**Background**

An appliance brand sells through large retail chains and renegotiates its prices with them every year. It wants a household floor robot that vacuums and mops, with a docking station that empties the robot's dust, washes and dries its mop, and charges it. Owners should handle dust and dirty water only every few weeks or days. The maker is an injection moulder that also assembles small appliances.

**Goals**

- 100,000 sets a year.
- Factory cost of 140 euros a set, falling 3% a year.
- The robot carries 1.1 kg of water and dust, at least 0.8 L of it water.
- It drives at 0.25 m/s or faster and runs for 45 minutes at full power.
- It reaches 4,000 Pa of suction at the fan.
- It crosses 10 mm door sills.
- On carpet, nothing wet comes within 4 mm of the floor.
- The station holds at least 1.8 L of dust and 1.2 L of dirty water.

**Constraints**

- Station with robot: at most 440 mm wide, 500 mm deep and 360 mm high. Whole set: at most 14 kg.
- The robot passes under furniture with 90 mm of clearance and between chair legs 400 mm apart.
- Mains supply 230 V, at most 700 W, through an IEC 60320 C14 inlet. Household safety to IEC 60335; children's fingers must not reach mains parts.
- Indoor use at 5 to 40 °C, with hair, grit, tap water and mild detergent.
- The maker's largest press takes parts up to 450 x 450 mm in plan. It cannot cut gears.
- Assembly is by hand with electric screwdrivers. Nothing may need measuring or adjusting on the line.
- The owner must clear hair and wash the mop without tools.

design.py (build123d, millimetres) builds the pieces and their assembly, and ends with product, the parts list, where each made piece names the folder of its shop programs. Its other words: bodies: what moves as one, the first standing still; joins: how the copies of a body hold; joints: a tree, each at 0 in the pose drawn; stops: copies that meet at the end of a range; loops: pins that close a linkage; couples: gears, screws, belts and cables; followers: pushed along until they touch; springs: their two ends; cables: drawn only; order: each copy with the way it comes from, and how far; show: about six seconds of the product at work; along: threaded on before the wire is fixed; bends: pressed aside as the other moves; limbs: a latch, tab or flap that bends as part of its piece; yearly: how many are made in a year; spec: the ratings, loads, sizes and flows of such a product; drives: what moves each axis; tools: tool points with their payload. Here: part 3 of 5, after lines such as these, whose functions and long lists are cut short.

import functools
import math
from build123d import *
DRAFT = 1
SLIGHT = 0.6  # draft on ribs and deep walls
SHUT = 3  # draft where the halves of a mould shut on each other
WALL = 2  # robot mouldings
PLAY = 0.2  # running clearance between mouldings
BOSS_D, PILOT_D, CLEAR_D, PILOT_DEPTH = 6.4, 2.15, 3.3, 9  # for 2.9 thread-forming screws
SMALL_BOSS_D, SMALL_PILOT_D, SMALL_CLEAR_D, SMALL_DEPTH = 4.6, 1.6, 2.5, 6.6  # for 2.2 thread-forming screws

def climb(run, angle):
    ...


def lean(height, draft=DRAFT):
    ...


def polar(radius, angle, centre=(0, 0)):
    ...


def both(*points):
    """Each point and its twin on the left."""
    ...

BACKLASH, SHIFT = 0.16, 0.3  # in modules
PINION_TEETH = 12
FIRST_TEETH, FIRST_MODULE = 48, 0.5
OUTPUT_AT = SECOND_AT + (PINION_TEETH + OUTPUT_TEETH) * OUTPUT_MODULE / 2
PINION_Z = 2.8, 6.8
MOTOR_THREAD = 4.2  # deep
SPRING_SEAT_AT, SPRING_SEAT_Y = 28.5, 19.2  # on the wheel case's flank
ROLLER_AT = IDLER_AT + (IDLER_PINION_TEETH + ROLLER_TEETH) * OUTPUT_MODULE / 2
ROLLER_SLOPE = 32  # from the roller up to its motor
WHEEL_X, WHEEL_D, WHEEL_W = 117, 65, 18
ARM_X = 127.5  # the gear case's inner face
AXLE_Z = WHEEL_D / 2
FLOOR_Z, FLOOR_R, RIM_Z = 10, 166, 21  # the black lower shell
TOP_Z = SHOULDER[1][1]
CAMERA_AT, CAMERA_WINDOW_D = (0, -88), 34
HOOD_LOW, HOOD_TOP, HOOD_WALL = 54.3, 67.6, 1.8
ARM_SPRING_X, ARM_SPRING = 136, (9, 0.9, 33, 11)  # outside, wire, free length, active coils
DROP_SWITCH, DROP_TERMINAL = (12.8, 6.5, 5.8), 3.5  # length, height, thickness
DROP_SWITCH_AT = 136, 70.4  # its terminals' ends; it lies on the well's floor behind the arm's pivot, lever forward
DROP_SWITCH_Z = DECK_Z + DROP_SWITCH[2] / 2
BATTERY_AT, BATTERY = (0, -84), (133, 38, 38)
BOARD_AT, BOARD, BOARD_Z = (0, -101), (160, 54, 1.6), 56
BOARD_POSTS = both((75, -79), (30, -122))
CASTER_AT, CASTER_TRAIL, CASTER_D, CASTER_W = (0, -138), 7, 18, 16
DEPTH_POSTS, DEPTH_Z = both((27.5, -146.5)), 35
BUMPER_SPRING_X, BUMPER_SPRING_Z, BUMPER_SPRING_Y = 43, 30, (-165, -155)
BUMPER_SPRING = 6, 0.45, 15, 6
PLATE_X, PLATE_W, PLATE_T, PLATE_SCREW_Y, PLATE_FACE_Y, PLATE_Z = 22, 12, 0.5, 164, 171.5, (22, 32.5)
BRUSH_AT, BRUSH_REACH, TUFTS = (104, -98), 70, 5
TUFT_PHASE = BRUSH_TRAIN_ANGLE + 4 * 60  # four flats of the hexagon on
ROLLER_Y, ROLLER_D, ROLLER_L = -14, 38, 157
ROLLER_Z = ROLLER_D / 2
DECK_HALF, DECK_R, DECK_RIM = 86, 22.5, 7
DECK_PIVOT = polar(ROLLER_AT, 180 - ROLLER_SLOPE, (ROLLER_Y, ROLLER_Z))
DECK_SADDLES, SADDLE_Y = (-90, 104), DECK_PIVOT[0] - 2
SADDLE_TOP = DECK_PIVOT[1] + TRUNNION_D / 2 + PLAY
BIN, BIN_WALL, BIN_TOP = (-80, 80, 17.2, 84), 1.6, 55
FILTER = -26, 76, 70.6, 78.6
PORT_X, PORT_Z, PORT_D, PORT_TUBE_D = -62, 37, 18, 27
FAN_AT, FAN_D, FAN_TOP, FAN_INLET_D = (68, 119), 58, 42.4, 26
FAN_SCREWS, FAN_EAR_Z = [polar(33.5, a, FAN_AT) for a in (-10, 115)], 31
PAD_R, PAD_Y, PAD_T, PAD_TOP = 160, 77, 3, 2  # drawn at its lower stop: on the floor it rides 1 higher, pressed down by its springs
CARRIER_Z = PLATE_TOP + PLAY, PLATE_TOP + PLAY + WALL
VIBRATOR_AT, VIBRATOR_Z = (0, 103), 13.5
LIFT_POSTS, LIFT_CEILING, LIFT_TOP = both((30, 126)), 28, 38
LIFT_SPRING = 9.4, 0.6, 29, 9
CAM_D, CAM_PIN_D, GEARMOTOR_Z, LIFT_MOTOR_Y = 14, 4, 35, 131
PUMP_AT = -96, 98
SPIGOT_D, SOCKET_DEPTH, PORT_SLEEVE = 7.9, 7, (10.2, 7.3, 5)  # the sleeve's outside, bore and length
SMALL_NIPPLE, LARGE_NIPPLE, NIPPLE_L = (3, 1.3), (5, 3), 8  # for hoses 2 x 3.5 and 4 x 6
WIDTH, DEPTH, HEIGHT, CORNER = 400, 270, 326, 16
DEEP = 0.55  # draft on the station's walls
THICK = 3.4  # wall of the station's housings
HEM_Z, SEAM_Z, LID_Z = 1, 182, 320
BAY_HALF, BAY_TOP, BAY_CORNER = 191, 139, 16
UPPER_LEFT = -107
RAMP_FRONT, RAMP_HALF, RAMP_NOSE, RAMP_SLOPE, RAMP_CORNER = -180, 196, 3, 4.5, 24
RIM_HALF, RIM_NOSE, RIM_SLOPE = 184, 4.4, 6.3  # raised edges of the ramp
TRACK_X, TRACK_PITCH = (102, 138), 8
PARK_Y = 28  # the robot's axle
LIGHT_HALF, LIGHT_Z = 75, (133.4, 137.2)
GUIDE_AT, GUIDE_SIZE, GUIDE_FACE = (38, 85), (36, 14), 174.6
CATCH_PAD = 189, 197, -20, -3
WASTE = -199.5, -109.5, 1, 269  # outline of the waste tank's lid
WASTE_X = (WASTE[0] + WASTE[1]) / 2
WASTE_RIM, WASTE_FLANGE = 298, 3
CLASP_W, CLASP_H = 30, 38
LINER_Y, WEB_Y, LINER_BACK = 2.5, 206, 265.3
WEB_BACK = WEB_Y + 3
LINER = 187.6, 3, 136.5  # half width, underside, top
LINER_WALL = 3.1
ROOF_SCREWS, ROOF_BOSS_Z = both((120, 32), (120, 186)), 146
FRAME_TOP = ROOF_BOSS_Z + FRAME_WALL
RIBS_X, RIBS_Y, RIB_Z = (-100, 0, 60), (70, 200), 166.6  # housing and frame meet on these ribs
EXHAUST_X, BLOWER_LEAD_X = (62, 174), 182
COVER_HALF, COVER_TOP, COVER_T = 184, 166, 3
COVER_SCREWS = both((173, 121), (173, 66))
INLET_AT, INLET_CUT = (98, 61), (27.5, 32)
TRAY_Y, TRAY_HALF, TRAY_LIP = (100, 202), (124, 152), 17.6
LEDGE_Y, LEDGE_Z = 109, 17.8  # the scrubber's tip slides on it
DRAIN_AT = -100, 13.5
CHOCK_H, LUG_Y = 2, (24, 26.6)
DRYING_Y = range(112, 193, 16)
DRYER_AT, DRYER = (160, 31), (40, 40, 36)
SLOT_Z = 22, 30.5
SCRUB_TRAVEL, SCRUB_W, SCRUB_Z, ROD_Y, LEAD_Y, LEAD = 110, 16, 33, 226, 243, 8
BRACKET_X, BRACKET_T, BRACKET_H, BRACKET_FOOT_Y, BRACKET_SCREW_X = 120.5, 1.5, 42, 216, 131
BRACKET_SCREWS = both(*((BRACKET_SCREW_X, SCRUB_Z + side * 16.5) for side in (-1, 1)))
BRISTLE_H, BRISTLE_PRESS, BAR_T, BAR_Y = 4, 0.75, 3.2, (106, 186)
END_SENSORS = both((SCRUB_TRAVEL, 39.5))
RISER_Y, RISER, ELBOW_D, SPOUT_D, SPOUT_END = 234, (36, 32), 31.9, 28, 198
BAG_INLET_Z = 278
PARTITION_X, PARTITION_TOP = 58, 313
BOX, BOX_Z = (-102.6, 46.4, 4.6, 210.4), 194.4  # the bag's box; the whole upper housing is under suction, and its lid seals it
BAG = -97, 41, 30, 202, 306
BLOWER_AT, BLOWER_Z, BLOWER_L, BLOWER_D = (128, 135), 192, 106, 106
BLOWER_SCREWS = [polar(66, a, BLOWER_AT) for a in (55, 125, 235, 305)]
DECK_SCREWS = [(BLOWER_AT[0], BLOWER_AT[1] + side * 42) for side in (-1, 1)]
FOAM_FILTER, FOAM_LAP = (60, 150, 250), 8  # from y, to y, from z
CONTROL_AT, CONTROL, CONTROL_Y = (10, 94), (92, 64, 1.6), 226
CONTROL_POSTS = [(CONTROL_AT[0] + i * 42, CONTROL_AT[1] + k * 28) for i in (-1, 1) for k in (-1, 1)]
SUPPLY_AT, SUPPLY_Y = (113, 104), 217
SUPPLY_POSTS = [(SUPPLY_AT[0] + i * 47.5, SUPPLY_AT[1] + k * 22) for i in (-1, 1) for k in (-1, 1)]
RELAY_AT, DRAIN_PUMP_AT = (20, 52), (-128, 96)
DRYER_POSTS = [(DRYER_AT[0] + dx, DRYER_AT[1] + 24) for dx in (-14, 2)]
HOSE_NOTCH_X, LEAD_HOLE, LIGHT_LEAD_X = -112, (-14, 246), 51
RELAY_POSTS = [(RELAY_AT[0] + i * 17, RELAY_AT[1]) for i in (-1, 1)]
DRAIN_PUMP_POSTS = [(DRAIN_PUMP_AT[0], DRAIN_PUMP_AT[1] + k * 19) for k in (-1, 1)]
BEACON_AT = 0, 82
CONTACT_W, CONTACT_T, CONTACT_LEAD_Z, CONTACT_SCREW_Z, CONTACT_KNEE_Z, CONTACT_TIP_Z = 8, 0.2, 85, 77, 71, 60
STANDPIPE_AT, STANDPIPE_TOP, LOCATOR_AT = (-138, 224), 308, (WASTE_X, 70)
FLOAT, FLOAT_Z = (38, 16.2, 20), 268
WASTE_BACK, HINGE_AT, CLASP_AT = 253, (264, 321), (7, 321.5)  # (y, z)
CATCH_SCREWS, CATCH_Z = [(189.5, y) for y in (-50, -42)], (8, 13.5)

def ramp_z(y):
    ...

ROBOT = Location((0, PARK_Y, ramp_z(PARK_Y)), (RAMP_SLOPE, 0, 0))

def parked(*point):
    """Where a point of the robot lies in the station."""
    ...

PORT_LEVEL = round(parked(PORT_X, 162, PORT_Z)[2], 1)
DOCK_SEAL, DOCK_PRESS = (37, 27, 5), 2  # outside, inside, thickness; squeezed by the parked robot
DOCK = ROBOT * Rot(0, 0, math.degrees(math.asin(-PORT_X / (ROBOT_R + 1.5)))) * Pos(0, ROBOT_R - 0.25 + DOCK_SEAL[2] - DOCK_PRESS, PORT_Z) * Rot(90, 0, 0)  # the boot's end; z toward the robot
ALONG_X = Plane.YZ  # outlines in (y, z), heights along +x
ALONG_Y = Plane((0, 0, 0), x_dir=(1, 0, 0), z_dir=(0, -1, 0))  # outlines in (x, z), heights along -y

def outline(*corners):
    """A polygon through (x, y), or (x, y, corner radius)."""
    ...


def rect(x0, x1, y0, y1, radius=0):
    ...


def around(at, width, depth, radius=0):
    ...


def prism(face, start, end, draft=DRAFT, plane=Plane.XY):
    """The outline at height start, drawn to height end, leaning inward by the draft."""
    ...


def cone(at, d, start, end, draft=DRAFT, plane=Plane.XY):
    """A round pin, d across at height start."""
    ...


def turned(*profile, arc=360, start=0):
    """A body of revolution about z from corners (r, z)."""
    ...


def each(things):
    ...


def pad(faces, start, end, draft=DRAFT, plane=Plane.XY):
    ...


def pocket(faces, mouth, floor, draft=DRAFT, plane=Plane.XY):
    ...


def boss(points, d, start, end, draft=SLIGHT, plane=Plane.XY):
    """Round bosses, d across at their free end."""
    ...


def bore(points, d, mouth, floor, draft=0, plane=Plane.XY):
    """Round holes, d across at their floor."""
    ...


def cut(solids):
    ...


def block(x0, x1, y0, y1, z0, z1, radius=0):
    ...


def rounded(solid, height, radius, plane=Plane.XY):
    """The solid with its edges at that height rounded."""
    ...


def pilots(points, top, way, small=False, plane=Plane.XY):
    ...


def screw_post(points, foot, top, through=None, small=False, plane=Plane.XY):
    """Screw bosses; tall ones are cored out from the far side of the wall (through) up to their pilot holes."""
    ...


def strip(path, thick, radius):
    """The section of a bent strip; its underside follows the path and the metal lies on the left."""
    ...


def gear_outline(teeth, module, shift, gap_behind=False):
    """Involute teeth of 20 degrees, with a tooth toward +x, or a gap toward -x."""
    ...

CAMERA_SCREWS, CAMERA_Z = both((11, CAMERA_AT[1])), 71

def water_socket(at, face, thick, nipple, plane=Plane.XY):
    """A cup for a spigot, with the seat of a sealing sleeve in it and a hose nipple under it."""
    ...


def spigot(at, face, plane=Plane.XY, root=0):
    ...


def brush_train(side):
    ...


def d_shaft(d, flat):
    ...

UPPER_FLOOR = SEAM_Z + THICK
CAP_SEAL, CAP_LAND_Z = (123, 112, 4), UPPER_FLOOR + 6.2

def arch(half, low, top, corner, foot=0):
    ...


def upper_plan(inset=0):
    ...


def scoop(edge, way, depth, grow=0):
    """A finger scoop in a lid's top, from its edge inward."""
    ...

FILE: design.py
def make_inner_cover():
    """Closes the blower's room and the strip behind the bag."""
    gap, top = THICK + 0.7, PARTITION_TOP + 3
    x0, x1, y0, y1 = UPPER_LEFT + gap, WIDTH / 2 - gap, gap, DEPTH - gap
    with BuildPart() as cover:
        pad(outline((BOX[1] + 0.4, y0, 2), (x1, y0, 12), (x1, y1, 12), (x0, y1, 3), (x0, BOX[3] + 0.4, 2), (BOX[1] + 0.4, BOX[3] + 0.4, 8)), PARTITION_TOP, top, 0)
        bore(DECK_SCREWS, CLEAR_D, PARTITION_TOP, top)
    return cover.part


CAP_UNDER = BLOWER_Z + BLOWER_L + 3


def make_blower_cap():
    r, low = BLOWER_D / 2 + 4.3, UPPER_FLOOR + 9
    slim = lean(CAP_UNDER - low, DEEP)
    with BuildPart() as cap:
        add(turned((0, CAP_UNDER), (r - slim, CAP_UNDER, 2), (r, low), (r + 2.8, low), (r + 2.8 - slim, CAP_UNDER + 2.8, 4), (0, CAP_UNDER + 2.8)).moved(Pos(BLOWER_AT)))
        boss(BLOWER_SCREWS, 13.6, low, low + 2.8, 0)
        bore(BLOWER_SCREWS, CLEAR_D, low, low + 2.8)
        bore([BLOWER_AT, *(polar(15, 60 * k, BLOWER_AT) for k in range(6))], 12, CAP_UNDER, CAP_UNDER + 2.8)  # air inlet
        screw_post(DECK_SCREWS, CAP_UNDER + 2.8, PARTITION_TOP)
    return cap.part


def make_rear_cover():
    inner, outer = -LINER_BACK, -LINER_BACK - COVER_T
    with BuildPart() as cover:
        pad(arch(COVER_HALF + 1.2, HEM_Z, COVER_TOP, 6, 1), inner, outer, 0, ALONG_Y)
        pocket([rect(x - 2.2, x + 2.2, 141, 160, 2) for x in range(20, 171, 10)], inner, outer, 0, ALONG_Y)  # the blower's exhaust
        pocket([rect(x - 1.8, x + 1.8, 16, 46, 1.6) for x in range(144, 177, 8)], inner, outer, 0, ALONG_Y)  # the dryer's intake
        pocket(around(INLET_AT, INLET_CUT[0] + 0.1, INLET_CUT[1] + 0.1, 1.5), inner, outer, 0, ALONG_Y)
        bore(COVER_SCREWS, CLEAR_D, inner, outer, plane=ALONG_Y)
    return cover.part


def liner_inside(y):
    """Half width and floor height of the bay."""
    slim = climb(y - LINER_Y, DEEP)
    return LINER[0] - LINER_WALL - slim, LINER[1] + LINER_WALL + slim


def liner_section(inset, corner):
    half, low, top = LINER
    return outline((-half + inset, low + inset, 6.2 - inset), (half - inset, low + inset, 6.2 - inset), (half - inset, top - inset, corner - inset), (-half + inset, top - inset, corner - inset))


GUIDE_PEGS = [(GUIDE_AT[0] + dy, GUIDE_AT[1]) for dy in (-8, 8)]
GUIDE_HOLE_D, GUIDE_SLOT = 4, 0.8  # the rear peg's hole is so much longer than wide
WEB_FILLET = 1
CATCH_WINDOW = 7.5, 15, CATCH_Z[0] + 2, CATCH_Z[1] + 0.6


def liner_side_holes(side, reach=LINER[0] + 1):
    inside = side * (LINER[0] - LINER_WALL - 1.5)
    slot = around(GUIDE_PEGS[1], GUIDE_HOLE_D + GUIDE_SLOT, GUIDE_HOLE_D, GUIDE_HOLE_D / 2)
    return [cone(GUIDE_PEGS[0], GUIDE_HOLE_D, inside, side * reach, 0, ALONG_X), *(prism(f, inside, side * reach, 0, ALONG_X) for f in (slot, rect(*CATCH_WINDOW)))]


def light_opening(top=LINER[2] + 1):
    return block(-LIGHT_HALF, LIGHT_HALF, LINER_Y + 3, LINER_Y + 14, LINER[2] - LINER_WALL - 0.5, top)


def make_bay_liner():
    front, web, back = -LINER_Y, -WEB_Y, -WEB_BACK
    on_web = dict(plane=ALONG_Y)
    with BuildPart() as liner:
        pad(liner_section(0, 13), front, -LINER_BACK, DEEP, ALONG_Y)
        pad(arch(BAY_HALF + 0.3, LINER[1], BAY_TOP - 0.3, BAY_CORNER - 0.3, 2), front, front - 3, 0, ALONG_Y)  # the dark frame round the mouth
        cut(rounded(prism(liner_section(LINER_WALL, 13), front, web, DEEP, ALONG_Y), web, WEB_FILLET, ALONG_Y))
        cut(rounded(prism(liner_section(lean(LINER_BACK, DEEP) + 2, 13), -LINER_BACK, back, DEEP, ALONG_Y), back, WEB_FILLET, ALONG_Y))
        pocket(rect(-LIGHT_HALF, LIGHT_HALF, LIGHT_Z[0] - 1, LIGHT_Z[1]), front, front - 3, 0, ALONG_Y)
        cut([light_opening(), *liner_side_holes(-1), *liner_side_holes(1)])
        screw_post(ROOF_SCREWS, LINER[2] - 2.5, ROOF_BOSS_Z)
        screw_post(COVER_SCREWS, back, -LINER_BACK, web, **on_web)
        screw_post(CONTROL_POSTS, back, -CONTROL_Y, **on_web)
        screw_post(SUPPLY_POSTS + RELAY_POSTS + DRAIN_PUMP_POSTS + DRYER_POSTS, back, -SUPPLY_Y, **on_web)
        screw_post(BRACKET_SCREWS, back, -BRACKET_FOOT_Y - 1, **on_web)
        contacts = both((PLATE_X, CONTACT_SCREW_Z))
        boss(contacts, SMALL_BOSS_D, back, back - 4.4, **on_web)
        bore(contacts, SMALL_PILOT_D, web, back - 4.4, SLIGHT, **on_web)
        bore(both((PLATE_X, CONTACT_LEAD_Z)), 3, web, back, **on_web)  # their leads
        bore((PORT_X, PORT_LEVEL), SPOUT_D + 0.2, web, back, **on_web)
        bore(BEACON_AT, 6, web, back, **on_web)
        water_socket(DRAIN_AT, web, WEB_BACK - WEB_Y, LARGE_NIPPLE, **on_web)
        bore(DRAIN_AT, PORT_SLEEVE[0] + 0.04, web + 2 * WEB_FILLET, web - SOCKET_DEPTH, SLIGHT, **on_web)  # its mouth passes the fillet
        pocket(rect(-SCRUB_TRAVEL - SCRUB_W / 2 - 1, SCRUB_TRAVEL + SCRUB_W / 2 + 1, *SLOT_Z, 2), web, back, 0, ALONG_Y)  # the scrubber's slot
        pocket(around((DRYER_AT[0], 20), 30, 14, 3), web, back, 0, ALONG_Y)
        for x, width in ((PORT_X, RISER[0] + 2), (HOSE_NOTCH_X, 30), (LEAD_HOLE[0], 8), (LIGHT_LEAD_X, 8), (BLOWER_AT[0], 12)):  # riser, hose and leads pass the roof
            pocket(rect(x - width / 2, x + width / 2, 128, 140), -LINER_BACK, back - 4, SLIGHT, ALONG_Y)
    return liner.part


def make_light_guide():
    low, top = LIGHT_Z
    with BuildPart() as guide:
        pad(rect(-LIGHT_HALF + 0.1, LIGHT_HALF - 0.1, LINER_Y, LINER_Y + 11), top - 0.1, low + 0.2, DRAFT)
        pad([rect(side * (LIGHT_HALF - 5), side * (LIGHT_HALF + 5), LINER_Y + 5.5, LINER_Y + 11) for side in (-1, 1)], LINER[2], LINER[2] + 1.6, 0)
    return guide.part


def make_bay_guide():
    """z inward from the bay's wall."""
    length, height = GUIDE_SIZE
    reach = liner_inside(GUIDE_AT[0] + length / 2)[0] - GUIDE_FACE
    plan = lambda w: outline((-length / 2 + w, 0), (length / 2 - w, 0), (length / 2 - 4 - w, reach - w, 4 - w), (-length / 2 + 4 + w, reach - w, 4 - w))
    with BuildPart() as guide:
        pad(around((0, 0), length, height, 4), 0, reach)
        add(prism(plan(0), -10, 10, 0, ALONG_Y), mode=Mode.INTERSECT)
        cut(prism(around((0, 0), length - 3.6, height - 3.6, 2.2), 0, reach) & prism(plan(1.8), -10, 10, 0, ALONG_Y))
        pegs = [(y - GUIDE_AT[0], 0) for y, z in GUIDE_PEGS]
        boss(pegs, 4, reach - 1.8, -0.3)
        boss(pegs, 3.92, -0.3, -3.2, 0)
    return guide.part


# ---------------------------------------------------------------- base with its ramp and wash tray

BASE_WALL, BASE_BACK = 3.6, WEB_Y - 0.5


def below(height, x0=-250, x1=250):
    """All that lies under a surface height(y)."""
    y0, y1 = RAMP_FRONT - 5, WEB_Y + 5
    return prism(outline((y0, -10), (y1, -10), (y1, height(y1)), (y0, height(y0))), x0, x1, 0, ALONG_X)


def rim_z(y):
    return RIM_NOSE + climb(y - RAMP_FRONT, RIM_SLOPE)


def base_body(inset):
    """The base's outside, or the hollow under it."""
    nose, inner = RAMP_FRONT + inset, liner_inside(0)[0] - 3.3 - inset
    half, corner, back = RAMP_HALF - inset, RAMP_CORNER - inset, BASE_BACK + (inset and 3)
    plan = outline((-half, nose, corner), (half, nose, corner), (half, -inset), (inner, -inset), (inner, back), (-inner, back), (-inner, -inset), (-half, -inset))
    tops = [below(lambda y: ramp_z(y) - inset) & prism(rect(-230, 230, RAMP_FRONT - 1 + 5 * inset, 230), 0, 40)]
    for side in (-1, 1):
        tops.append(below(lambda y: rim_z(y) - inset) & prism(rect(side * (RIM_HALF - 3 + inset), side * 230, -230, 2 - inset), 0, 40, 6))
    return prism(plan, 0, 40, SLIGHT) & tops[0].fuse(*tops[1:])


def tray_room(grow):
    (y0, y1), (narrow, wide) = TRAY_Y, TRAY_HALF
    floor = liner_inside(y1)[1] + 2.6
    slope = (wide - narrow) / (ramp_z(y1) - floor)
    side = narrow + grow * math.hypot(1, slope)
    section = outline((-side + grow * slope, floor - grow), (side - grow * slope, floor - grow), (side + (40 - floor) * slope, 40), (-side - (40 - floor) * slope, 40))
    room = prism(section, -y0 + 10, -y1 - 10, 0, ALONG_Y) & prism(rect(-200, 200, y0 - grow, y1 + grow), 40, 0)
    return room - prism(rect(-200, 200, 0, LEDGE_Y - grow), 0, LEDGE_Z - grow)


def drain_bore(reach=BASE_BACK + 10):
    return cone(DRAIN_AT, 3.6 + 2 * lean(reach - TRAY_Y[1], SLIGHT), -reach, -TRAY_Y[1] + 2, SLIGHT, ALONG_Y)


def catch_bay(side):
    """The gap in the raised edge where a catch's pad lies."""
    x0, _, y0, _ = CATCH_PAD
    grow = lean(40, SHUT)
    return prism(rect(side * (x0 - 1.3 - grow), side * 210, y0 - 0.1 - grow, 2.6 + grow), 40, -1, SHUT)


def catch_way(side):
    """The notch that a catch's arm passes."""
    return prism(rect(side * 176, side * 188.5, -6.5, 16.5), 0, CATCH_Z[1] + 0.5, SHUT)


def make_base():
    with BuildPart() as base:
        add(base_body(0))
        cut(base_body(BASE_WALL))
        ribs = [rect(x - 1.2, x + 1.2, -150, TRAY_Y[0]) for x in (*(s * WHEEL_X for s in (-1, 1)), -60, 0, 60)] + [rect(-176, 176, y - 1.2, y + 1.2) for y in (-110, -45, PARK_Y)]
        add([prism(rib, 30, 0, SLIGHT) & below(lambda y: ramp_z(y) - 1) for rib in ribs])
        add(tray_room(BASE_WALL) & below(lambda y: ramp_z(y) - 1))
        cut(tray_room(0))
        pocket(rect(-TRAY_HALF[0], TRAY_HALF[0], TRAY_Y[1] - 2, WEB_Y + 2), 40, TRAY_LIP)  # the scrubber passes over this lip
        cut(below(lambda y: liner_inside(y)[1]) & block(-250, 250, LINER_Y - 1, 250, -20, 20))  # inside the bay it lies on the liner
        floor = liner_inside(WEB_Y)[1]
        pocket(outline((WEB_Y - 3.4, floor - 2), (WEB_Y + 1, floor - 2), (WEB_Y + 1, floor + 2.4)), -WIDTH / 2, WIDTH / 2, 0, ALONG_X)  # clears the fillet of the bay's back wall
        spigot(DRAIN_AT, -BASE_BACK, ALONG_Y, root=1)
        cut(drain_bore())
        boss([(DRAIN_AT[0] + side * 12.9, TRAY_Y[1] - 11.5) for side in (-1, 1)], 3, TRAY_FLOOR, TRAY_FLOOR + 2.8, 0)  # locate the strainer
        bore([(TRAY_HALF[0] + 14, y) for y in DRYING_Y], 9, 40, 8, DRAFT)  # drying air
        touch = -math.sqrt(CHOCK_H * (WHEEL_D - CHOCK_H))
        chock = outline((touch - 7, -0.9), (touch + 3, -0.9), (touch, CHOCK_H), (touch - 1.5, CHOCK_H))  # keeps the parked robot against the contacts and the seal
        add([prism(chock, side * TRACK_X[0], side * TRACK_X[1], 0, ALONG_X).moved(ROBOT) for side in (-1, 1)])
        wall, floor = liner_inside(LUG_Y[1])
        for side in (-1, 1):  # lugs that centre the base in the bay
            lug = outline(*((side * x, z) for x, z in ((wall - 5, floor + 0.1), (wall - 3.1, floor + 0.1), (wall - 0.2, floor + 3.1), (wall - 0.4, 30), (wall - 5, 30))))
            add(prism(lug, 0, -50, 0, ALONG_Y) & prism(rect(-200, 200, *LUG_Y), 0, 30, SLIGHT) & below(ramp_z))
        grooves = [(side * sum(TRACK_X) / 2, PARK_Y + TRACK_PITCH * (k + 0.5)) for side in (-1, 1) for k in range(-25, 7) if k not in (-3, -2)]  # rough wheel tracks
        cut([prism(around((0, 0), TRACK_X[1] - TRACK_X[0], 3.5), 1, -0.8, 10).moved(Location((x, y, ramp_z(y)), (RAMP_SLOPE, 0, 0))) for x, y in grooves])
        screw_post(both(*CATCH_SCREWS), rim_z(CATCH_SCREWS[0][1]) - 2, CATCH_Z[0] + WALL, small=True)
        cut([gap(side) for gap in (catch_bay, catch_way) for side in (-1, 1)])
    return base.part


def make_base_catch_right():
    x0, x1, y0, y1 = CATCH_PAD
    low, high = CATCH_Z
    (x, front), (_, y) = CATCH_SCREWS
    wall = liner_inside(10)[0]
    with BuildPart() as catch:
        pad(rect(x - 2.6, x + 2.6, front - 3, y + 4.5, 1), low, low + WALL, 0)
        pad(rect(x0, x0 + 2.4, y + 3, y0 + 1), low, high, SLIGHT)  # springy arm
        pad(rect(*CATCH_PAD, 1.5), low, rim_z(y1) + 2)
        fillet(catch.faces().sort_by(Axis.Z)[-1].edges(), 1)
        pocket(rect(x0 + 1.6, x1 - 1.6, y0 + 1.6, y1 - 1.6), low, rim_z(y1) + 0.4)
        pad(outline((x0 + 1, y1 - 2.4), (x0 + 1, y1 - 0.4), (wall - 0.15, y1 - 0.4), (wall - 0.15, 14), (wall - 2.3, 14), (wall - 2.3, y1 - 2.4)), low, high, SLIGHT)
        pad(rect(wall - 1.5, wall - 0.15, 7.5, 14), low, CATCH_WINDOW[2] + 0.4, 0)
        pad(outline((wall - 1, 8), (wall + 1.4, 8), (wall + 1.4, 9.2), (wall - 1, 14)), CATCH_WINDOW[2] + 0.4, high - 0.2, 0)  # barb
        bore(CATCH_SCREWS, SMALL_CLEAR_D, low, low + WALL)
    return catch.part


def make_base_catch_left():
    with BuildPart() as catch:
        add(make_base_catch_right().mirror(Plane.YZ))
    return catch.part


TRAY_FLOOR = liner_inside(TRAY_Y[1])[1] + 2.6


def make_strainer():
    with BuildPart() as strainer:
        pad(rect(-16, 16, -14, 0, 2), 0, 6.4)
        pocket(rect(-14.6, 14.6, -12.6, 2), 0, 5)
        pocket([rect(x - 0.6, x + 0.6, -15, -4) for x in range(-12, 13, 3)], 0, 2.8, 0)
    return strainer.part


# ---------------------------------------------------------------- scrubber

NUT, NUT_FLANGE, NUT_SEAT_X = (10.2, 15), (22, 3.5), 2  # flanged nut Tr8, holes on a circle of 16
NUT_SCREWS = [(LEAD_Y, SCRUB_Z + side * 8) for side in (-1, 1)]


def bar_top(y):
    return ramp_z(y) - (PAD_T - PAD_TOP) - BRISTLE_H + BRISTLE_PRESS


def make_scrubber_carriage():
    half, knee, (y0, y1) = SCRUB_W / 2, ROD_Y - 4, BAR_Y
    under = lambda y: bar_top(y) - BAR_T
    bar = [(y0 - 1, under(y0 - 1), 1), (y1, under(y1)), (knee, under(y1) + 3.6), (knee, bar_top(y1) + 3.8), (y1 + 4, bar_top(y1 + 4)), (y0 - 1, bar_top(y0 - 1), 1)]
    keel = [(y0 + 8, under(y0 + 8) + 0.2), (y1 - 20, under(y1 - 20) - 3.4), (y1, under(y1) - 3.4), (knee - 6, under(y1) + 3.4), (y1, under(y1) + 1)]
    flag = rect(ROD_Y - 2.5, ROD_Y - 0.5, SCRUB_Z + 4, END_SENSORS[0][1] + 3)  # the end sensors see it
    with BuildPart() as carriage:
        for side, reach in ((-1, half), (1, NUT_SEAT_X)):
            pad([outline(*bar), flag], 0, side * (half - 2), 0.55, ALONG_X)
            pad([outline(*keel), rect(ROD_Y, LEAD_Y, SCRUB_Z - 4, SCRUB_Z + 4)], 0, side * 1.2, 0, ALONG_X)
            add([cone((ROD_Y, SCRUB_Z), 11.4, 0, side * half, SLIGHT, ALONG_X), cone((LEAD_Y, SCRUB_Z), NUT[0] + 4.8, 0, side * reach, SLIGHT, ALONG_X)])
            add([cone(p, BOSS_D, 0, side * reach, SLIGHT, ALONG_X) for p in NUT_SCREWS])
        for side, reach in ((-1, half), (1, NUT_SEAT_X)):
            bore((ROD_Y, SCRUB_Z), ROD_D + 0.2, side * half, 0, SLIGHT, ALONG_X)
            bore((LEAD_Y, SCRUB_Z), NUT[0] + 0.2, side * reach, 0, SLIGHT, ALONG_X)
        pilots(NUT_SCREWS, NUT_SEAT_X, 1, plane=ALONG_X)
    return carriage.part


def make_scrubber_brush():
    with BuildPart() as brush:
        pad(around((0, 0), 10, BAR_Y[1] - BAR_Y[0]), 0, 1.2, 0)
        pad([around((x, 0), 2, BAR_Y[1] - BAR_Y[0]) for x in (-3.5, 0, 3.5)], 1.2, BRISTLE_H, 0)
    return brush.part


BRACKET_FOOT, BRACKET_LEG = 15, 38  # outside lengths
BRACKET_BASE_Y = BRACKET_FOOT_Y + 1
BRACKET_PATH = [(-BRACKET_FOOT, 0), (0, 0), (0, BRACKET_LEG)]
ROD_D = 6
MOTOR_25 = 25, 52, 7, 17  # diameter, length, boss, between the M3 threads
FOOT_HOLES = [(3.4, (z - SCRUB_Z, BRACKET_X - BRACKET_SCREW_X)) for x, z in BRACKET_SCREWS[::2]]
LEG_HOLES = [(ROD_D - 0.03, (0, ROD_Y - BRACKET_BASE_Y)), (MOTOR_25[2] + 0.1, (0, LEAD_Y - BRACKET_BASE_Y)), *((3.4, p) for p in both((MOTOR_25[3] / 2, LEAD_Y - BRACKET_BASE_Y)))]


def make_scrubber_bracket():
    """The foot lies on z = 0 toward -y; the leg's outer face is y = 0."""
    t = BRACKET_T
    with BuildPart() as bracket:
        pad(strip(BRACKET_PATH, t, t), -BRACKET_H / 2, BRACKET_H / 2, 0, ALONG_X)
        for d, place in FOOT_HOLES:
            bore(place, d, 0, t)
        for d, place in LEG_HOLES:
            bore(place, d, 0, t, plane=ALONG_Y)
    return bracket.part


# ---------------------------------------------------------------- dust duct and contacts

ELBOW_RISE, ELBOW_SEAT = 27, 15
SPOUT_L = RISER_Y - SPOUT_END
RISER_Z = PORT_LEVEL + ELBOW_SEAT, BAG_INLET_Z - ELBOW_SEAT


def spout_bore(reach=SPOUT_L):
    return cone((0, 0), SPOUT_D - 3.6 + 2 * lean(reach - SPOUT_L, SLIGHT), reach, 0, SLIGHT, ALONG_Y)


def make_duct_elbow():
    with BuildPart() as elbow:
        add([cone((0, 0), ELBOW_D + 2 * lean(ELBOW_SEAT), 0, end) for end in (ELBOW_RISE, -16)])
        boss((0, 0), SPOUT_D, 0, SPOUT_L, 0, ALONG_Y)
        bore((0, 0), ELBOW_D - 5.2, ELBOW_RISE, -14, DRAFT)
        cut(spout_bore())
    return elbow.part


def make_riser():
    with BuildPart() as riser:
        with BuildSketch():
            Circle(RISER[0] / 2)
            Circle(RISER[1] / 2, mode=Mode.SUBTRACT)
        extrude(amount=RISER_Z[1] - RISER_Z[0])
    return riser.part


def make_port_boot():
    with BuildPart() as boot:
        boss((PORT_X, PORT_LEVEL), SPOUT_D + 5, -WEB_Y, -175, 0, ALONG_Y)
        bore((PORT_X, PORT_LEVEL), SPOUT_D - 1.4, -WEB_Y, -175, 0, ALONG_Y)
        cut(block(-50, 50, -50, 50, 0, 50).moved(DOCK))
    return boot.part


CONTACT_BEND, CONTACT_PRELOAD = 1, 6  # radius; degrees that the parked robot bends it back


def contact_path():
    """The strip's underside in (y, z), from the screwed end to the tip."""
    reach = parked(0, PLATE_FACE_Y, 27)[1] - 0.3
    return [(WEB_Y, CONTACT_LEAD_Z + 2), (WEB_Y, CONTACT_KNEE_Z), (reach, CONTACT_TIP_Z), (reach + 2.8, CONTACT_TIP_Z - 4)]

def make_charging_contact():
    with BuildPart() as contact:
        pad(strip([(-y, z) for y, z in contact_path()], CONTACT_T, CONTACT_BEND), -CONTACT_W / 2, CONTACT_W / 2, 0, Plane((0, 0, 0), x_dir=(0, -1, 0), z_dir=(-1, 0, 0)))
        bore((0, CONTACT_SCREW_Z), SMALL_CLEAR_D, -WEB_Y, -WEB_Y + CONTACT_T, plane=ALONG_Y)
    return contact.part


# ---------------------------------------------------------------- waste tank

WASTE_WALL, HINGE_PIN_D, HINGE_SEAT_D = 2.6, 3, 2.94


def waste_plan(inset, back=WASTE[3]):
    x0, x1, y0, _ = WASTE
    return rect(x0 + inset, x1 - inset, y0 + inset, back - inset, 13 - inset)


def hinge_holes(at, d, side, near, reach):
    return cone(at, d, WASTE_X + side * near, WASTE_X + side * reach, 0, ALONG_X)


def make_waste_tank():
    floor, flange = SEAM_Z + WASTE_WALL, WASTE_RIM - WASTE_FLANGE
    with BuildPart() as tank:
        pad(waste_plan(3.4, WASTE_BACK), flange, SEAM_Z)
        fillet(tank.faces().sort_by(Axis.Z)[0].edges(), 4)
        pad(waste_plan(0.3), flange, WASTE_RIM, 0)
        pocket(waste_plan(3.4 + WASTE_WALL, WASTE_BACK), WASTE_RIM, floor)
        y = HINGE_AT[0]
        post = lambda w: outline((y - 5.3 + w, flange), (y + 4.6 - w, flange), (y + 4.2 - w, HEIGHT - w), (y - 4.9 + w, HEIGHT - w, 4.8 - w))
        add(prism(post(0), WASTE[0], WASTE[1], 0, ALONG_X) & prism(around((WASTE_X, y), CLASP_W, 20), WASTE_RIM - 0.5, HEIGHT + 1))  # hinge post
        cut(prism(post(1.8), WASTE[0], WASTE[1], 0, ALONG_X) & prism(around((WASTE_X, y), CLASP_W - 4.8, 20), flange, HEIGHT))
        cut([hinge_holes(HINGE_AT, HINGE_SEAT_D, side, 10, 17) for side in (-1, 1)])
        boss(STANDPIPE_AT, 15, floor, STANDPIPE_TOP, 0.55)  # the water comes in over this pipe
        pad([rect(6, 14, -1.6, 1.6).rotate(Axis.Z, a).moved(Pos(STANDPIPE_AT)) for a in (0, 120, 240)], floor, FLOAT_Z, 0.55)  # the float rests on these
        spigot(STANDPIPE_AT, SEAM_Z)
        bore(STANDPIPE_AT, 10, STANDPIPE_TOP, floor, 0.55)
        bore(STANDPIPE_AT, 3.9, floor, SEAM_Z - SOCKET_DEPTH, SLIGHT)
        add(cone(LOCATOR_AT, 13, floor, floor + 2.8, 10))
        cut(cone(LOCATOR_AT, 8.4, SEAM_Z, SEAM_Z + 2.9, 10))
    return tank.part


WASTE_LID_Z = WASTE_RIM + 0.8


def make_waste_lid():
    under, half, sill = HEIGHT - 2.6, CLASP_W / 2 + 0.7, CLASP_AT[1] - 5.4
    hinge_bay = lambda grow: rect(WASTE_X - half - grow, WASTE_X + half + grow, HINGE_AT[0] - 5.9 - grow, 280)
    clasp_bay = lambda grow: rect(WASTE_X - half + 0.2 - grow, WASTE_X + half - 0.2 + grow, -10, CLASP_AT[0] + 4.6 + grow)
    with BuildPart() as lid:
        pad(waste_plan(0), WASTE_LID_Z, HEIGHT)
        fillet(lid.faces().sort_by(Axis.Z)[-1].edges(), 3)
        cut(prism(waste_plan(2.6), WASTE_LID_Z, under) - [scoop(WASTE[1], -1, 7, 2.6), prism(hinge_bay(3), HEIGHT, WASTE_LID_Z - 1), prism(clasp_bay(3), HEIGHT, sill - 2.6)])
        cut(scoop(WASTE[1], -1, 7))
        pocket(hinge_bay(0), HEIGHT, WASTE_LID_Z - 1)
        pocket(clasp_bay(0), HEIGHT, sill)
        bore((WASTE_X, CLASP_AT[0] + 2.5), 2, sill, sill - 2.6)  # vent
        pad(rect(WASTE[0] + 1.5, WASTE[1] - 1.5, WASTE_BACK - 6.2, WASTE_BACK - 3.6), under, WASTE_LID_Z, SLIGHT)  # closes the sealing rim
        cut([hinge_holes(at, HINGE_PIN_D + 0.2, side, half - 1, 60) for at in (HINGE_AT, CLASP_AT) for side in (-1, 1)])
    return lid.part


def make_waste_seal():
    with BuildPart() as seal:
        pad(waste_plan(0.6, WASTE_BACK), 0, 1.2, 0)
        pocket(waste_plan(6, WASTE_BACK), 0, 1.2, 0)
    return seal.part


def make_clasp():
    """Its hook squeezes the seal further as it swings, and so snaps shut."""
    y, z = CLASP_AT
    low, top, catch, back = HEIGHT - CLASP_H, HEIGHT - 0.3, WASTE_RIM - WASTE_FLANGE, WASTE[2] - 0.05
    section = outline((back - 2.4, low, 0.8), (back - 0.4, low, 0.6), (back + 2.4, catch - 2.4, 0.6), (back + 2.4, catch - 0.05), (back, catch + 0.04), (back, top - 2.4, 0.6),
                      (y - 3, top - 2.4), (y - 3, z - 3, 2.6), (y + 3, z - 3, 2.6), (y + 3, top), (back - 2.4, top, 2))
    with BuildPart() as clasp:
        for side in (-1, 1):
            pad(section, 0, side * CLASP_W / 2, 0.55, ALONG_X)
        for side in (-1, 1):
            bore(CLASP_AT, HINGE_PIN_D - 0.08, side * CLASP_W / 2, 0, 0.55, ALONG_X)
    return clasp.part


# ---------------------------------------------------------------- circuit boards


def bare_board(size, posts, centre):
    with BuildPart() as board:
        pad(around((0, 0), *size[:2], 2), 0, size[2], 0)
        bore([(x - centre[0], y - centre[1]) for x, y in posts], 3.2, 0, size[2])
    return board.part


MAIN_PLUGS = {  # middle of each socket on the board, and its turn
    "battery": (-58, 8, 0), "charge": (-75, 13, 90), "mop": (-75, 1, 90), "left wheel": (-75, -15, 90), "left brush": (-66, -22, 0), "left sensors": (-48, -22, 0), "depth": (0, -22, 0),
    "right sensors": (48, -22, 0), "right brush": (66, -22, 0), "right wheel": (75, -15, 90), "fan": (75, 1, 90), "roller": (75, 13, 90), "camera": (24, 22, 0),
}
STATION_PLUGS = {
    "supply": (40, 0, 90), "dryer": (41, 14, 90), "light": (41, -14, 90), "relay": (20, 27, 0), "ends": (0, 27, 0), "scrubber": (-20, 27, 0),
    "beacon": (-41, 14, 90), "pump": (-41, 0, 90), "contacts": (-41, -13, 90), "levels": (-24, -27, 0),
}


def make_main_board():
    return bare_board(BOARD, BOARD_POSTS, BOARD_AT)


def make_station_board():
    return bare_board(CONTROL, CONTROL_POSTS, CONTROL_AT)


# ---------------------------------------------------------------- springs

ARM_SPRING_L = HOOD_TOP - HOOD_WALL - AXLE_Z - SPRING_SEAT_Y
BUMPER_SPRING_L = BUMPER_SPRING_Y[1] - BUMPER_SPRING_Y[0]
LIFT_SPRING_L = LIFT_CEILING - CARRIER_Z[1]


def ring(outside, inside, low, high):
    with BuildPart() as part:
        add(turned((inside / 2, low), (outside / 2, low), (outside / 2, high), (inside / 2, high)))
    return part.part


def coil(spring, length):
    return ring(spring[0], spring[0] - 2 * spring[1], 0, length)


def make_arm_spring():
    return coil(ARM_SPRING, ARM_SPRING_L)


def make_bumper_spring():
    return coil(BUMPER_SPRING, BUMPER_SPRING_L)


def make_lift_spring():
    return coil(LIFT_SPRING, LIFT_SPRING_L)


BLOWER_SEAL = 92, 52, 4
FOAM_SIZE = FOAM_FILTER[1] - FOAM_FILTER[0] + 2 * FOAM_LAP, PARTITION_TOP - UPPER_FLOOR, 12
EXHAUST_SIZE = EXHAUST_X[1] - EXHAUST_X[0], RIB_Z - FRAME_TOP + 0.4, 10


def make_blower_seal():
    return ring(*BLOWER_SEAL[:2], 0, BLOWER_SEAL[2])


def make_cap_seal():
    return ring(*CAP_SEAL[:2], 0, CAP_SEAL[2])


def make_dock_seal():
    return ring(*DOCK_SEAL[:2], 0, DOCK_SEAL[2])


def foam_pad(size):
    with BuildPart() as foam:
        pad(around((0, 0), *size[:2], 1), 0, size[2], 0)
    return foam.part


def make_foam_filter():
    return foam_pad(FOAM_SIZE)


def make_exhaust_filter():
    return foam_pad(EXHAUST_SIZE)


def make_lid_seal():
    with BuildPart() as seal:
        pad(upper_plan(0.95), 0, 1.5, 0)
        pocket(upper_plan(THICK + 0.25), 0, 1.5, 0)
    return seal.part


# ---------------------------------------------------------------- bought parts


def pan_screw(d, length, head, height, point):
    with BuildPart() as screw:
        tip = 0.1 * d if point else 0.38 * d
        add(turned((0, -length), (tip, -length), (d / 2, -length + (0.8 * d if point else 0.12 * d)), (d / 2, 0), (head / 2, 0), (head / 2, 0.65 * height), (head / 2 - 0.35 * height, height), (0, height)))
        pocket([around((0, 0), 0.55 * head, 0.13 * head), around((0, 0), 0.13 * head, 0.55 * head)], height, 0.45 * height, 0)
    return screw.part


def make_screw():
    return pan_screw(2.9, 9.5, 5.5, 2.4, True)


def make_small_screw():
    return pan_screw(2.2, 6.5, 4.2, 1.8, True)


def make_motor_screw():
    return pan_screw(3, 5, 5.6, 2.4, False)


def dowel(d, length):
    with BuildPart() as pin:
        add(turned((0, 0), (0.4 * d, 0), (d / 2, 0.1 * d), (d / 2, length - 0.1 * d), (0.4 * d, length), (0, length)))
    return pin.part


def bearing_rings(size):
    inside, outside, width, shoulder = size
    return ring(shoulder, inside, 0, width), ring(outside, shoulder + 0.1, 0, width)


def make_e_clip():
    with BuildPart() as clip:
        add(ring(7, 3.2, 0, 0.6))
        pocket(outline((0, -1.3), (4, -2), (4, 2), (0, 1.3)), 0, 0.6, 0)
    return clip.part


def make_grommet():
    with BuildPart() as grommet:
        add(turned((1.5, -3), (3.5, -3), (4, -2.5), (4, -1.5), (2.5, -1.5), (2.5, 0), (4, 0), (4, 1), (3.5, 1.5), (1.5, 1.5)))
    return grommet.part


def make_tank_valve():
    """Holds the water in until the pump draws."""
    with BuildPart() as valve:
        add(turned((0.2, 0), (0.8, 0), (2.15, 2.5), (2.15, 5), (1.3, 5), (1.3, 2.8)))
    return valve.part


def rubber_foot(height):
    with BuildPart() as foot:
        add(turned((0, -height), (5.05, -height), (6, 0), (0, 0)))
    return foot.part


def can_motor(size, encoder=False):
    d, length, nose, shaft, apart = size
    with BuildPart() as motor:
        add(turned((0, -length), (d / 2 - 0.4, -length), (d / 2 - 0.4, 3 - length), (d / 2, 3 - length), (d / 2, 0, 0.9), (nose / 2, 0), (nose / 2, 1.7), (0, 1.7)))
        pad([around((0, side * 0.33 * d), 2.4, 0.5) for side in (-1, 1)], -length, -length - 2, 0)  # terminals
        if encoder:
            boss((0, 0), d - 2, -length - 2, -length - 3.2, 0)
            pad(around((0, 8.6), 10, 3.6), -length - 3.2, -length - 7, 0)  # socket
        bore((0, 0), shaft + 0.04, 2, -length - 4)
        bore((0, 0), d - 7, -4.7, 3 - length)
        bore([(0, side * apart / 2) for side in (-1, 1)], 3, 0, -MOTOR_THREAD)
    return motor.part


def motor_shaft(size, reach, encoder=False):
    with BuildPart() as shaft:
        boss((0, 0), size[3], reach, -size[1] - (6 if encoder else 0), 0)
        boss((0, 0), size[0] - 8, -5, 3.5 - size[1], 0)  # armature
        if encoder:
            boss((0, 0), 11, -size[1] - 4, -size[1] - 6, 0)  # magnet disc
    return shaft.part


def pinion(inside):
    with BuildPart() as gear:
        pad(gear_outline(PINION_TEETH, FIRST_MODULE, SHIFT), *PINION_Z, 0)
        bore((0, 0), inside - 0.05, *PINION_Z)
    return gear.part


def n20_body():
    pad(around((0, 0), 12, 10), 0, -9, 0)
    add(cone((0, 0), 12, -9, -24, 0) & block(-7, 7, -5, 5, -25, 0))
    pad([around((x, 0), 0.4, 1.5) for x in (-4, 4)], -24, -26.5, 0)


def make_lift_motor():
    with BuildPart() as motor:
        n20_body()
        boss((0, 0), 4, 0, 0.8, 0)
        bore((0, 0), 3.04, 1, -4)
    return motor.part


def make_lift_shaft():
    with BuildPart() as shaft:
        boss((0, 0), 3, -3.9, 1, 0)
        pad(d_shaft(3, 2.5), 1, 10, 0)
    return shaft.part


PUMP_NIPPLES = (6, 4), (-6, -6)  # outlet, inlet


def make_water_pump():
    with BuildPart() as pump:
        n20_body()
        pad(around((0, 0), 22, 20, 4), 0, 14, 0)
        boss(list(PUMP_NIPPLES), 3, 14, 20, 0)
    return pump.part


def make_fan():
    with BuildPart() as fan:
        add(turned((0, RIM_Z), (FAN_D / 2, RIM_Z, 2), (FAN_D / 2, FAN_TOP, 2), (0, FAN_TOP)))
        ears = [(x - FAN_AT[0], y - FAN_AT[1]) for x, y in FAN_SCREWS]
        boss(ears, 11, FAN_EAR_Z, FAN_EAR_Z + WALL, 0)
        cut(turned((0, RIM_Z + 8), (FAN_D / 2 - 1.5, RIM_Z + 8), (FAN_D / 2 - 1.5, FAN_TOP - 1.5), (FAN_INLET_D / 2, FAN_TOP - 1.5), (FAN_INLET_D / 2, FAN_TOP), (0, FAN_TOP)))
        cut(block(15, 35, -14, 14, RIM_Z + 9, FAN_TOP - 2.5).rotate(Axis.Z, 58))  # outlet
        bore((0, 0), 3.04, RIM_Z + 8, RIM_Z + 1)
        bore(ears, CLEAR_D, FAN_EAR_Z, FAN_EAR_Z + WALL)
    return fan.part


def impeller(d, low, high, blades, shaft, shaft_end):
    with BuildPart() as wheel:
        boss((0, 0), d, low, low + 1, 0)
        boss((0, 0), shaft, shaft_end, high - 2, 0)
        pad([outline(polar(0.22 * d, a), polar(0.49 * d, a + 35), polar(0.49 * d, a + 38), polar(0.22 * d, a + 7)) for a in range(0, 360, 360 // blades)], low + 1, high, 0)
    return wheel.part


def make_blower():
    with BuildPart() as motor:
        add(turned((0, 0), (16, 0), (16, 8), (34, 8, 4), (34, 64), (BLOWER_D / 2, 64, 3), (BLOWER_D / 2, BLOWER_L, 5), (0, BLOWER_L)))
        cut(turned((0, 88), (50, 88), (50, BLOWER_L - 2), (18, BLOWER_L - 2), (18, BLOWER_L), (0, BLOWER_L)))
        bore([polar(42, 45 * k) for k in range(8)], 10, 64, 88)
        bore((0, 0), 8.04, 88, 12)
        bore((0, 0), 39, 62, 18)
    return motor.part


def make_blower_rotor():
    with BuildPart() as rotor:
        add(impeller(94, 89, BLOWER_L - 3, 9, 8, 12.1))
        boss((0, 0), 38, 19, 61, 0)  # armature
    return rotor.part


def make_blower_mount():
    seat = BLOWER_Z - UPPER_FLOOR
    with BuildPart() as cup:
        add(turned((6, seat - 3), (16.6, seat - 3), (16.8, 0), (20, 0), (20.15, seat - 3), (20.05, 12), (16.05, 12), (15.95, seat), (6, seat)))
    return cup.part


def module(width, depth, height, lens=0):
    """A small potted module on z = 0, with a lens on top."""
    with BuildPart() as part:
        pad(around((0, 0), width, depth, 0.5), 0, height, 0)
        if lens:
            boss((0, 0), lens, height, height + 2, 0)
    return part.part


def make_battery():
    length, depth, height = BATTERY
    with BuildPart() as pack:
        pad(around((0, height / 2), depth, height, 8), -length / 2, length / 2, 0, ALONG_X)
    return pack.part


def make_filter():
    x0, x1, y0, y1 = FILTER
    low = RIM_Z + PLAY + BIN_WALL
    with BuildPart() as pleats:
        add(block(x0 + 0.05, x1 - 0.05, y0, y1, low, BIN_TOP - 0.05))
        cut([prism(outline((x - 2, y0), (x + 2, y0), (x, y1 - 1.5)), low + 2, BIN_TOP - 2, 0) for x in range(x0 + 6, x1 - 3, 5)])
    return pleats.part


def make_drop_switch():
    """z from the terminals' ends toward the lever."""
    length, height, thick = DROP_SWITCH
    with BuildPart() as switch:
        pad([around((0, y), 1.2, 0.5) for y in (-5, 0, 5)], 0, DROP_TERMINAL, 0)
        pad(around((0, 0), thick, length), DROP_TERMINAL, DROP_TERMINAL + height, 0)
    return switch.part


def make_drop_lever():
    with BuildPart() as lever:
        pad(strip([(6.2, 10.3), (4.6, 10.3), (-5.4, 13.85)], 0.3, 0.5), -1.6, 1.6, 0, ALONG_X)
    return lever.part


def make_bump_switch():
    with BuildPart() as switch:
        pad(around((0, 0), 11.9, 5.9), 0, 11, 0)
        pocket(around((0, 0), 3.4, 8), 11, 3.6, 0)
    return switch.part


def make_depth_sensor():
    (x, y), _ = DEPTH_POSTS
    with BuildPart() as sensor:
        add(block(-22, 22, -159, y, DEPTH_Z, DEPTH_Z + 14, 2))
        add(block(x - 3.5, -x + 3.5, y - 3.5, y + 3.2, DEPTH_Z, DEPTH_Z + WALL, 2))
        boss([(dx, DEPTH_Z + 7) for dx in (-14, 0, 14)], 8, 159, 161, 0, ALONG_Y)
        bore(DEPTH_POSTS, CLEAR_D, DEPTH_Z, DEPTH_Z + WALL)
    return sensor.part


def make_camera():
    with BuildPart() as camera:
        pad(around(CAMERA_AT, 28, 14, 2), CAMERA_Z - 1.2, CAMERA_Z, 0)
        pad(around(CAMERA_AT, 12, 12), CAMERA_Z, CAMERA_Z + 3, 0)
        boss(CAMERA_AT, 10, CAMERA_Z + 3, TOP_Z + 0.8, 0)
        bore(CAMERA_SCREWS, SMALL_CLEAR_D, CAMERA_Z - 1.2, CAMERA_Z)
    return camera.part


def round_module(d, height):
    with BuildPart() as part:
        add(turned((0, 0), (d / 2 - 0.05, 0), (d / 2 - 0.05, height - 1), (d / 4, height - 1), (d / 4, height), (0, height)))
    return part.part


def make_scrubber_motor():
    d, length, nose, apart = MOTOR_25
    with BuildPart() as motor:
        add(turned((0, -length), (d / 2 - 0.3, -length), (d / 2 - 0.3, -21), (d / 2, -21), (d / 2, 0), (nose / 2, 0), (nose / 2, 2.5), (0, 2.5)))
        pad([around((x, 0), 0.5, 2.4) for x in (-8, 8)], -length, -length - 2, 0)
        bore((0, 0), 4.04, 3, -10)
        bore(both((apart / 2, 0)), 3, 0, -MOTOR_THREAD)
    return motor.part


def make_scrubber_shaft():
    with BuildPart() as shaft:
        boss((0, 0), 4, -9.9, 3, 0)
        pad(d_shaft(4, 3.5), 3, 11, 0)
    return shaft.part


def make_lead_screw():
    far = 2 * BRACKET_X + BRACKET_T
    with BuildPart() as screw:
        add(turned((0, 3.2), (4, 3.2), (4, far - 2.5), (2.49, far - 2.5), (2.49, far + 4), (0, far + 4)))
        pocket(d_shaft(3.98, 3.48), 3.2, 11, 0)
    return screw.part


def make_lead_nut():
    (d, length), (flange, thick) = NUT, NUT_FLANGE
    with BuildPart() as nut:
        add([cone((0, 0), d, thick + 1.5 - length, thick + 1.5, 0), cone((0, 0), flange, 0, thick, 0)])
        bore((0, 0), 8.1, -length, length)
        bore([polar(8, 90 * k) for k in range(4)], 3.5, 0, thick)
    return nut.part


def make_end_bush():
    with BuildPart() as bush:
        add(turned((2.52, -2.4), (8, -2.4), (8, 0), (3.52, 0), (3.52, 4), (2.52, 4)))
    return bush.part


def wall_unit(posts, shapes, margin=4):
    """A unit on a plate that is screwed to the back of the bay; x and z as in the station."""
    xs, zs = zip(*posts)
    with BuildPart() as unit:
        pad(rect(min(xs) - margin, max(xs) + margin, min(zs) - margin, max(zs) + margin, 2), -SUPPLY_Y, -SUPPLY_Y - 1.6, 0, ALONG_Y)
        add(shapes)
        bore(posts, 3.2, -SUPPLY_Y, -SUPPLY_Y - 1.6, plane=ALONG_Y)
    return unit.part


def make_power_supply():
    (x, z), y = SUPPLY_AT, SUPPLY_Y + 1.6
    parts = [block(x - 12, x + 14, y, y + 24, z - 13, z + 13, 2), block(x - 20, x - 17, y, y + 26, z - 20, z + 20), block(x + 19, x + 22, y, y + 26, z - 20, z + 20),
             cone((x - 30, z + 8), 16, -y, -y - 25, 0, ALONG_Y), cone((x + 31, z - 6), 10, -y, -y - 16, 0, ALONG_Y), block(x - 49, x - 42, y, y + 10, z - 8, z + 8), block(x + 42, x + 49, y, y + 10, z - 8, z + 8)]
    return wall_unit(SUPPLY_POSTS, parts, 3.5)


def make_relay():
    x, z = RELAY_AT
    return wall_unit(RELAY_POSTS, block(x - 12, x + 12, SUPPLY_Y, SUPPLY_Y + 19, z - 8, z + 8))


DRAIN_NIPPLE = DRAIN_PUMP_AT[0] + 24, SUPPLY_Y + 14


def make_drain_pump():
    (x, z), y = DRAIN_PUMP_AT, DRAIN_NIPPLE[1]
    return wall_unit(DRAIN_PUMP_POSTS, [cone((y, z), 26, x - 30, x + 8, 0, ALONG_X), cone((y, z), 27.5, x + 8, x + 30, 0, ALONG_X), cone(DRAIN_NIPPLE, LARGE_NIPPLE[0], z - 20, z + 20, 0)])


def make_dryer():
    x, (width, height, depth) = DRYER_AT[0], DRYER
    body = prism(around(DRYER_AT, width, height, 3), -WEB_BACK, -WEB_BACK - depth, 0, ALONG_Y) - [cone(DRYER_AT, 36, -WEB_BACK - depth, -WEB_BACK - 22, 0, ALONG_Y) - cone(DRYER_AT, 16, -WEB_BACK - depth, -WEB_BACK, 0, ALONG_Y), prism(around((x, 20), 28, 12, 2), -WEB_BACK, -WEB_BACK - 24, 0, ALONG_Y)]
    return wall_unit(DRYER_POSTS, body, 4.5)


def make_inlet():
    """IEC 60320 C14."""
    width, height = INLET_CUT
    with BuildPart() as inlet:
        pad(around((0, 0), 31, 36, 2), 0, 3, 0)
        pad(around((0, 0), width - 0.4, height - 0.4, 2.3), 0, -24, 0)
        pocket(outline((-12.3, -3.3), (12.3, -3.3), (12.3, 8.3), (7.3, 13.3), (-7.3, 13.3), (-12.3, 8.3)), 3, -13.5, 0)
        pins = [(-7, 3), (7, 3), (0, 7)]
        pad([around(p, 2, 4) for p in pins], -14, 1.5, 0)
        pad([around(p, 0.8, 6.3) for p in pins], -24, -32, 0)
        cut(block(-12, 12, -14.2, -6.2, 1.5, 3) - block(-11.5, 11.5, -13.7, -6.7, 1, 4))  # fuse drawer
        pad([outline((side * (width / 2 - 0.5), -COVER_T - 0.1), (side * (width / 2 + 1), -COVER_T - 0.1), (side * (width / 2 - 0.5), -COVER_T - 7)) for side in (-1, 1)], -4, 4, 0, ALONG_Y)
    return inlet.part


def make_dust_bag():
    x0, x1, y0, y1, top = BAG
    with BuildPart() as bag:
        add(block(x0, x1, y0, y1, BOX_Z + THICK, top))
        fillet(bag.edges(), 14)
        pad(around((PORT_X, BAG_INLET_Z - 4), 56, 56, 6), -y1 + 6, -y1 - 3, 0, ALONG_Y)  # collar
        inside = block(x0 + 1, x1 - 1, y0 + 1, y1 - 1, BOX_Z + THICK + 1, top - 1)
        cut(inside.fillet(13, inside.edges()))
        bore((PORT_X, BAG_INLET_Z), SPOUT_D - 0.6, -y1 + 8, -y1 - 3, plane=ALONG_Y)
    return bag.part


# ---------------------------------------------------------------- places

SIDES = {"left": -1, "right": 1}
UP, DOWN, TO_REAR, TO_FRONT = Rot(0, 0, 0), Rot(180, 0, 0), Rot(-90, 0, 0), Rot(90, 0, 0)  # where a piece's +z points
WHEEL_TRAINS = [ROBOT * Plane((side * ARM_X, OUTPUT_AT, AXLE_Z), x_dir=(0, -1, 0), z_dir=(side, 0, 0)).location for side in (-1, 1)]
DROP_SWITCHES = [ROBOT * Plane((side * DROP_SWITCH_AT[0], DROP_SWITCH_AT[1], DROP_SWITCH_Z), x_dir=(0, 0, -side), z_dir=(0, -1, 0)).location for side in (-1, 1)]
BRUSH_TRAINS = [ROBOT * brush_train(side) for side in (-1, 1)]
TRAINS = WHEEL_TRAINS + BRUSH_TRAINS
ROLLER_TRAIN = ROBOT * Plane((DECK_HALF, *DECK_PIVOT), x_dir=(0, *polar(1, -ROLLER_SLOPE)), z_dir=(1, 0, 0)).location
ROLLER = ROLLER_TRAIN * Pos(ROLLER_AT, 0, -DECK_HALF)
BRUSHES = [ROBOT * Pos(side * BRUSH_AT[0], BRUSH_AT[1]) * Rot(0, 0, 90 - side * (90 - TUFT_PHASE)) for side in (-1, 1)]
CASTER = ROBOT * Pos(CASTER_AT)
CASTER_AXLE = CASTER * Pos(0, CASTER_TRAIL, CASTER_D / 2) * Rot(0, 90, 0)
IDLE_END = ROBOT * Pos(-DECK_HALF + 0.45, ROLLER_Y, ROLLER_Z) * ALONG_X.location
VIBRATOR = ROBOT * Pos(*VIBRATOR_AT, VIBRATOR_Z) * Rot(180, 0, 90)
LIFT_MOTOR = ROBOT * Pos(0, LIFT_MOTOR_Y, GEARMOTOR_Z) * TO_FRONT
PUMP = ROBOT * Pos(PUMP_AT[0], PUMP_AT[1] + 14, GEARMOTOR_Z) * TO_FRONT
BIN_PORT = ROBOT * Pos(PORT_X, BIN[3] - lean(BIN_TOP - PORT_Z), PORT_Z) * Rot(-90 - DRAFT, 0, 180)
CLAMPS = [*(ROBOT * Pos(x, SADDLE_Y, SADDLE_TOP) * Rot(0, 0, 90) for x in DECK_SADDLES), *(place * Pos(0, 5, -12) * TO_REAR for place in (LIFT_MOTOR, PUMP))]
BRACKETS = [Plane((side * BRACKET_X, BRACKET_BASE_Y, SCRUB_Z), x_dir=(0, 0, -side), z_dir=(0, 1, 0)).location for side in (-1, 1)]
SCRUBBER_MOTOR = Plane((-BRACKET_X - BRACKET_T, LEAD_Y, SCRUB_Z), x_dir=(0, 0, 1), z_dir=(1, 0, 0)).location
FULL_Z, HALL_Z = 288, 292  # one feels the risen float, the other the magnet in the bag's collar
HALL_SENSORS = [Pos(UPPER_LEFT + THICK + lean(LID_Z - FULL_Z, DEEP), STANDPIPE_AT[1], FULL_Z) * Rot(0, 90 - DEEP, 0), Pos(PORT_X + 26, BOX[3] - lean(PARTITION_TOP - HALL_Z, DEEP), HALL_Z) * Rot(-90 - DEEP, 0, 0)]
ALONG_SCRUBBER = lambda x, y: Pos(x, y, SCRUB_Z) * Rot(0, 90, 0)


def on_robot(points, z, way=UP):
    return [ROBOT * Pos(*p, z) * way for p in each(points)]


def on_station(points, z, way=UP):
    return [Pos(*p, z) * way for p in each(points)]


def on_web(points, y, way=TO_REAR):
    return [Pos(x, y, z) * way for x, z in each(points)]


def motor_screws(place, size, thick):
    return [place * Pos(0, side * size[4] / 2, thick) for side in (-1, 1)]


TRAIN_NAMES = ["left wheel", "right wheel", "left brush", "right brush"]
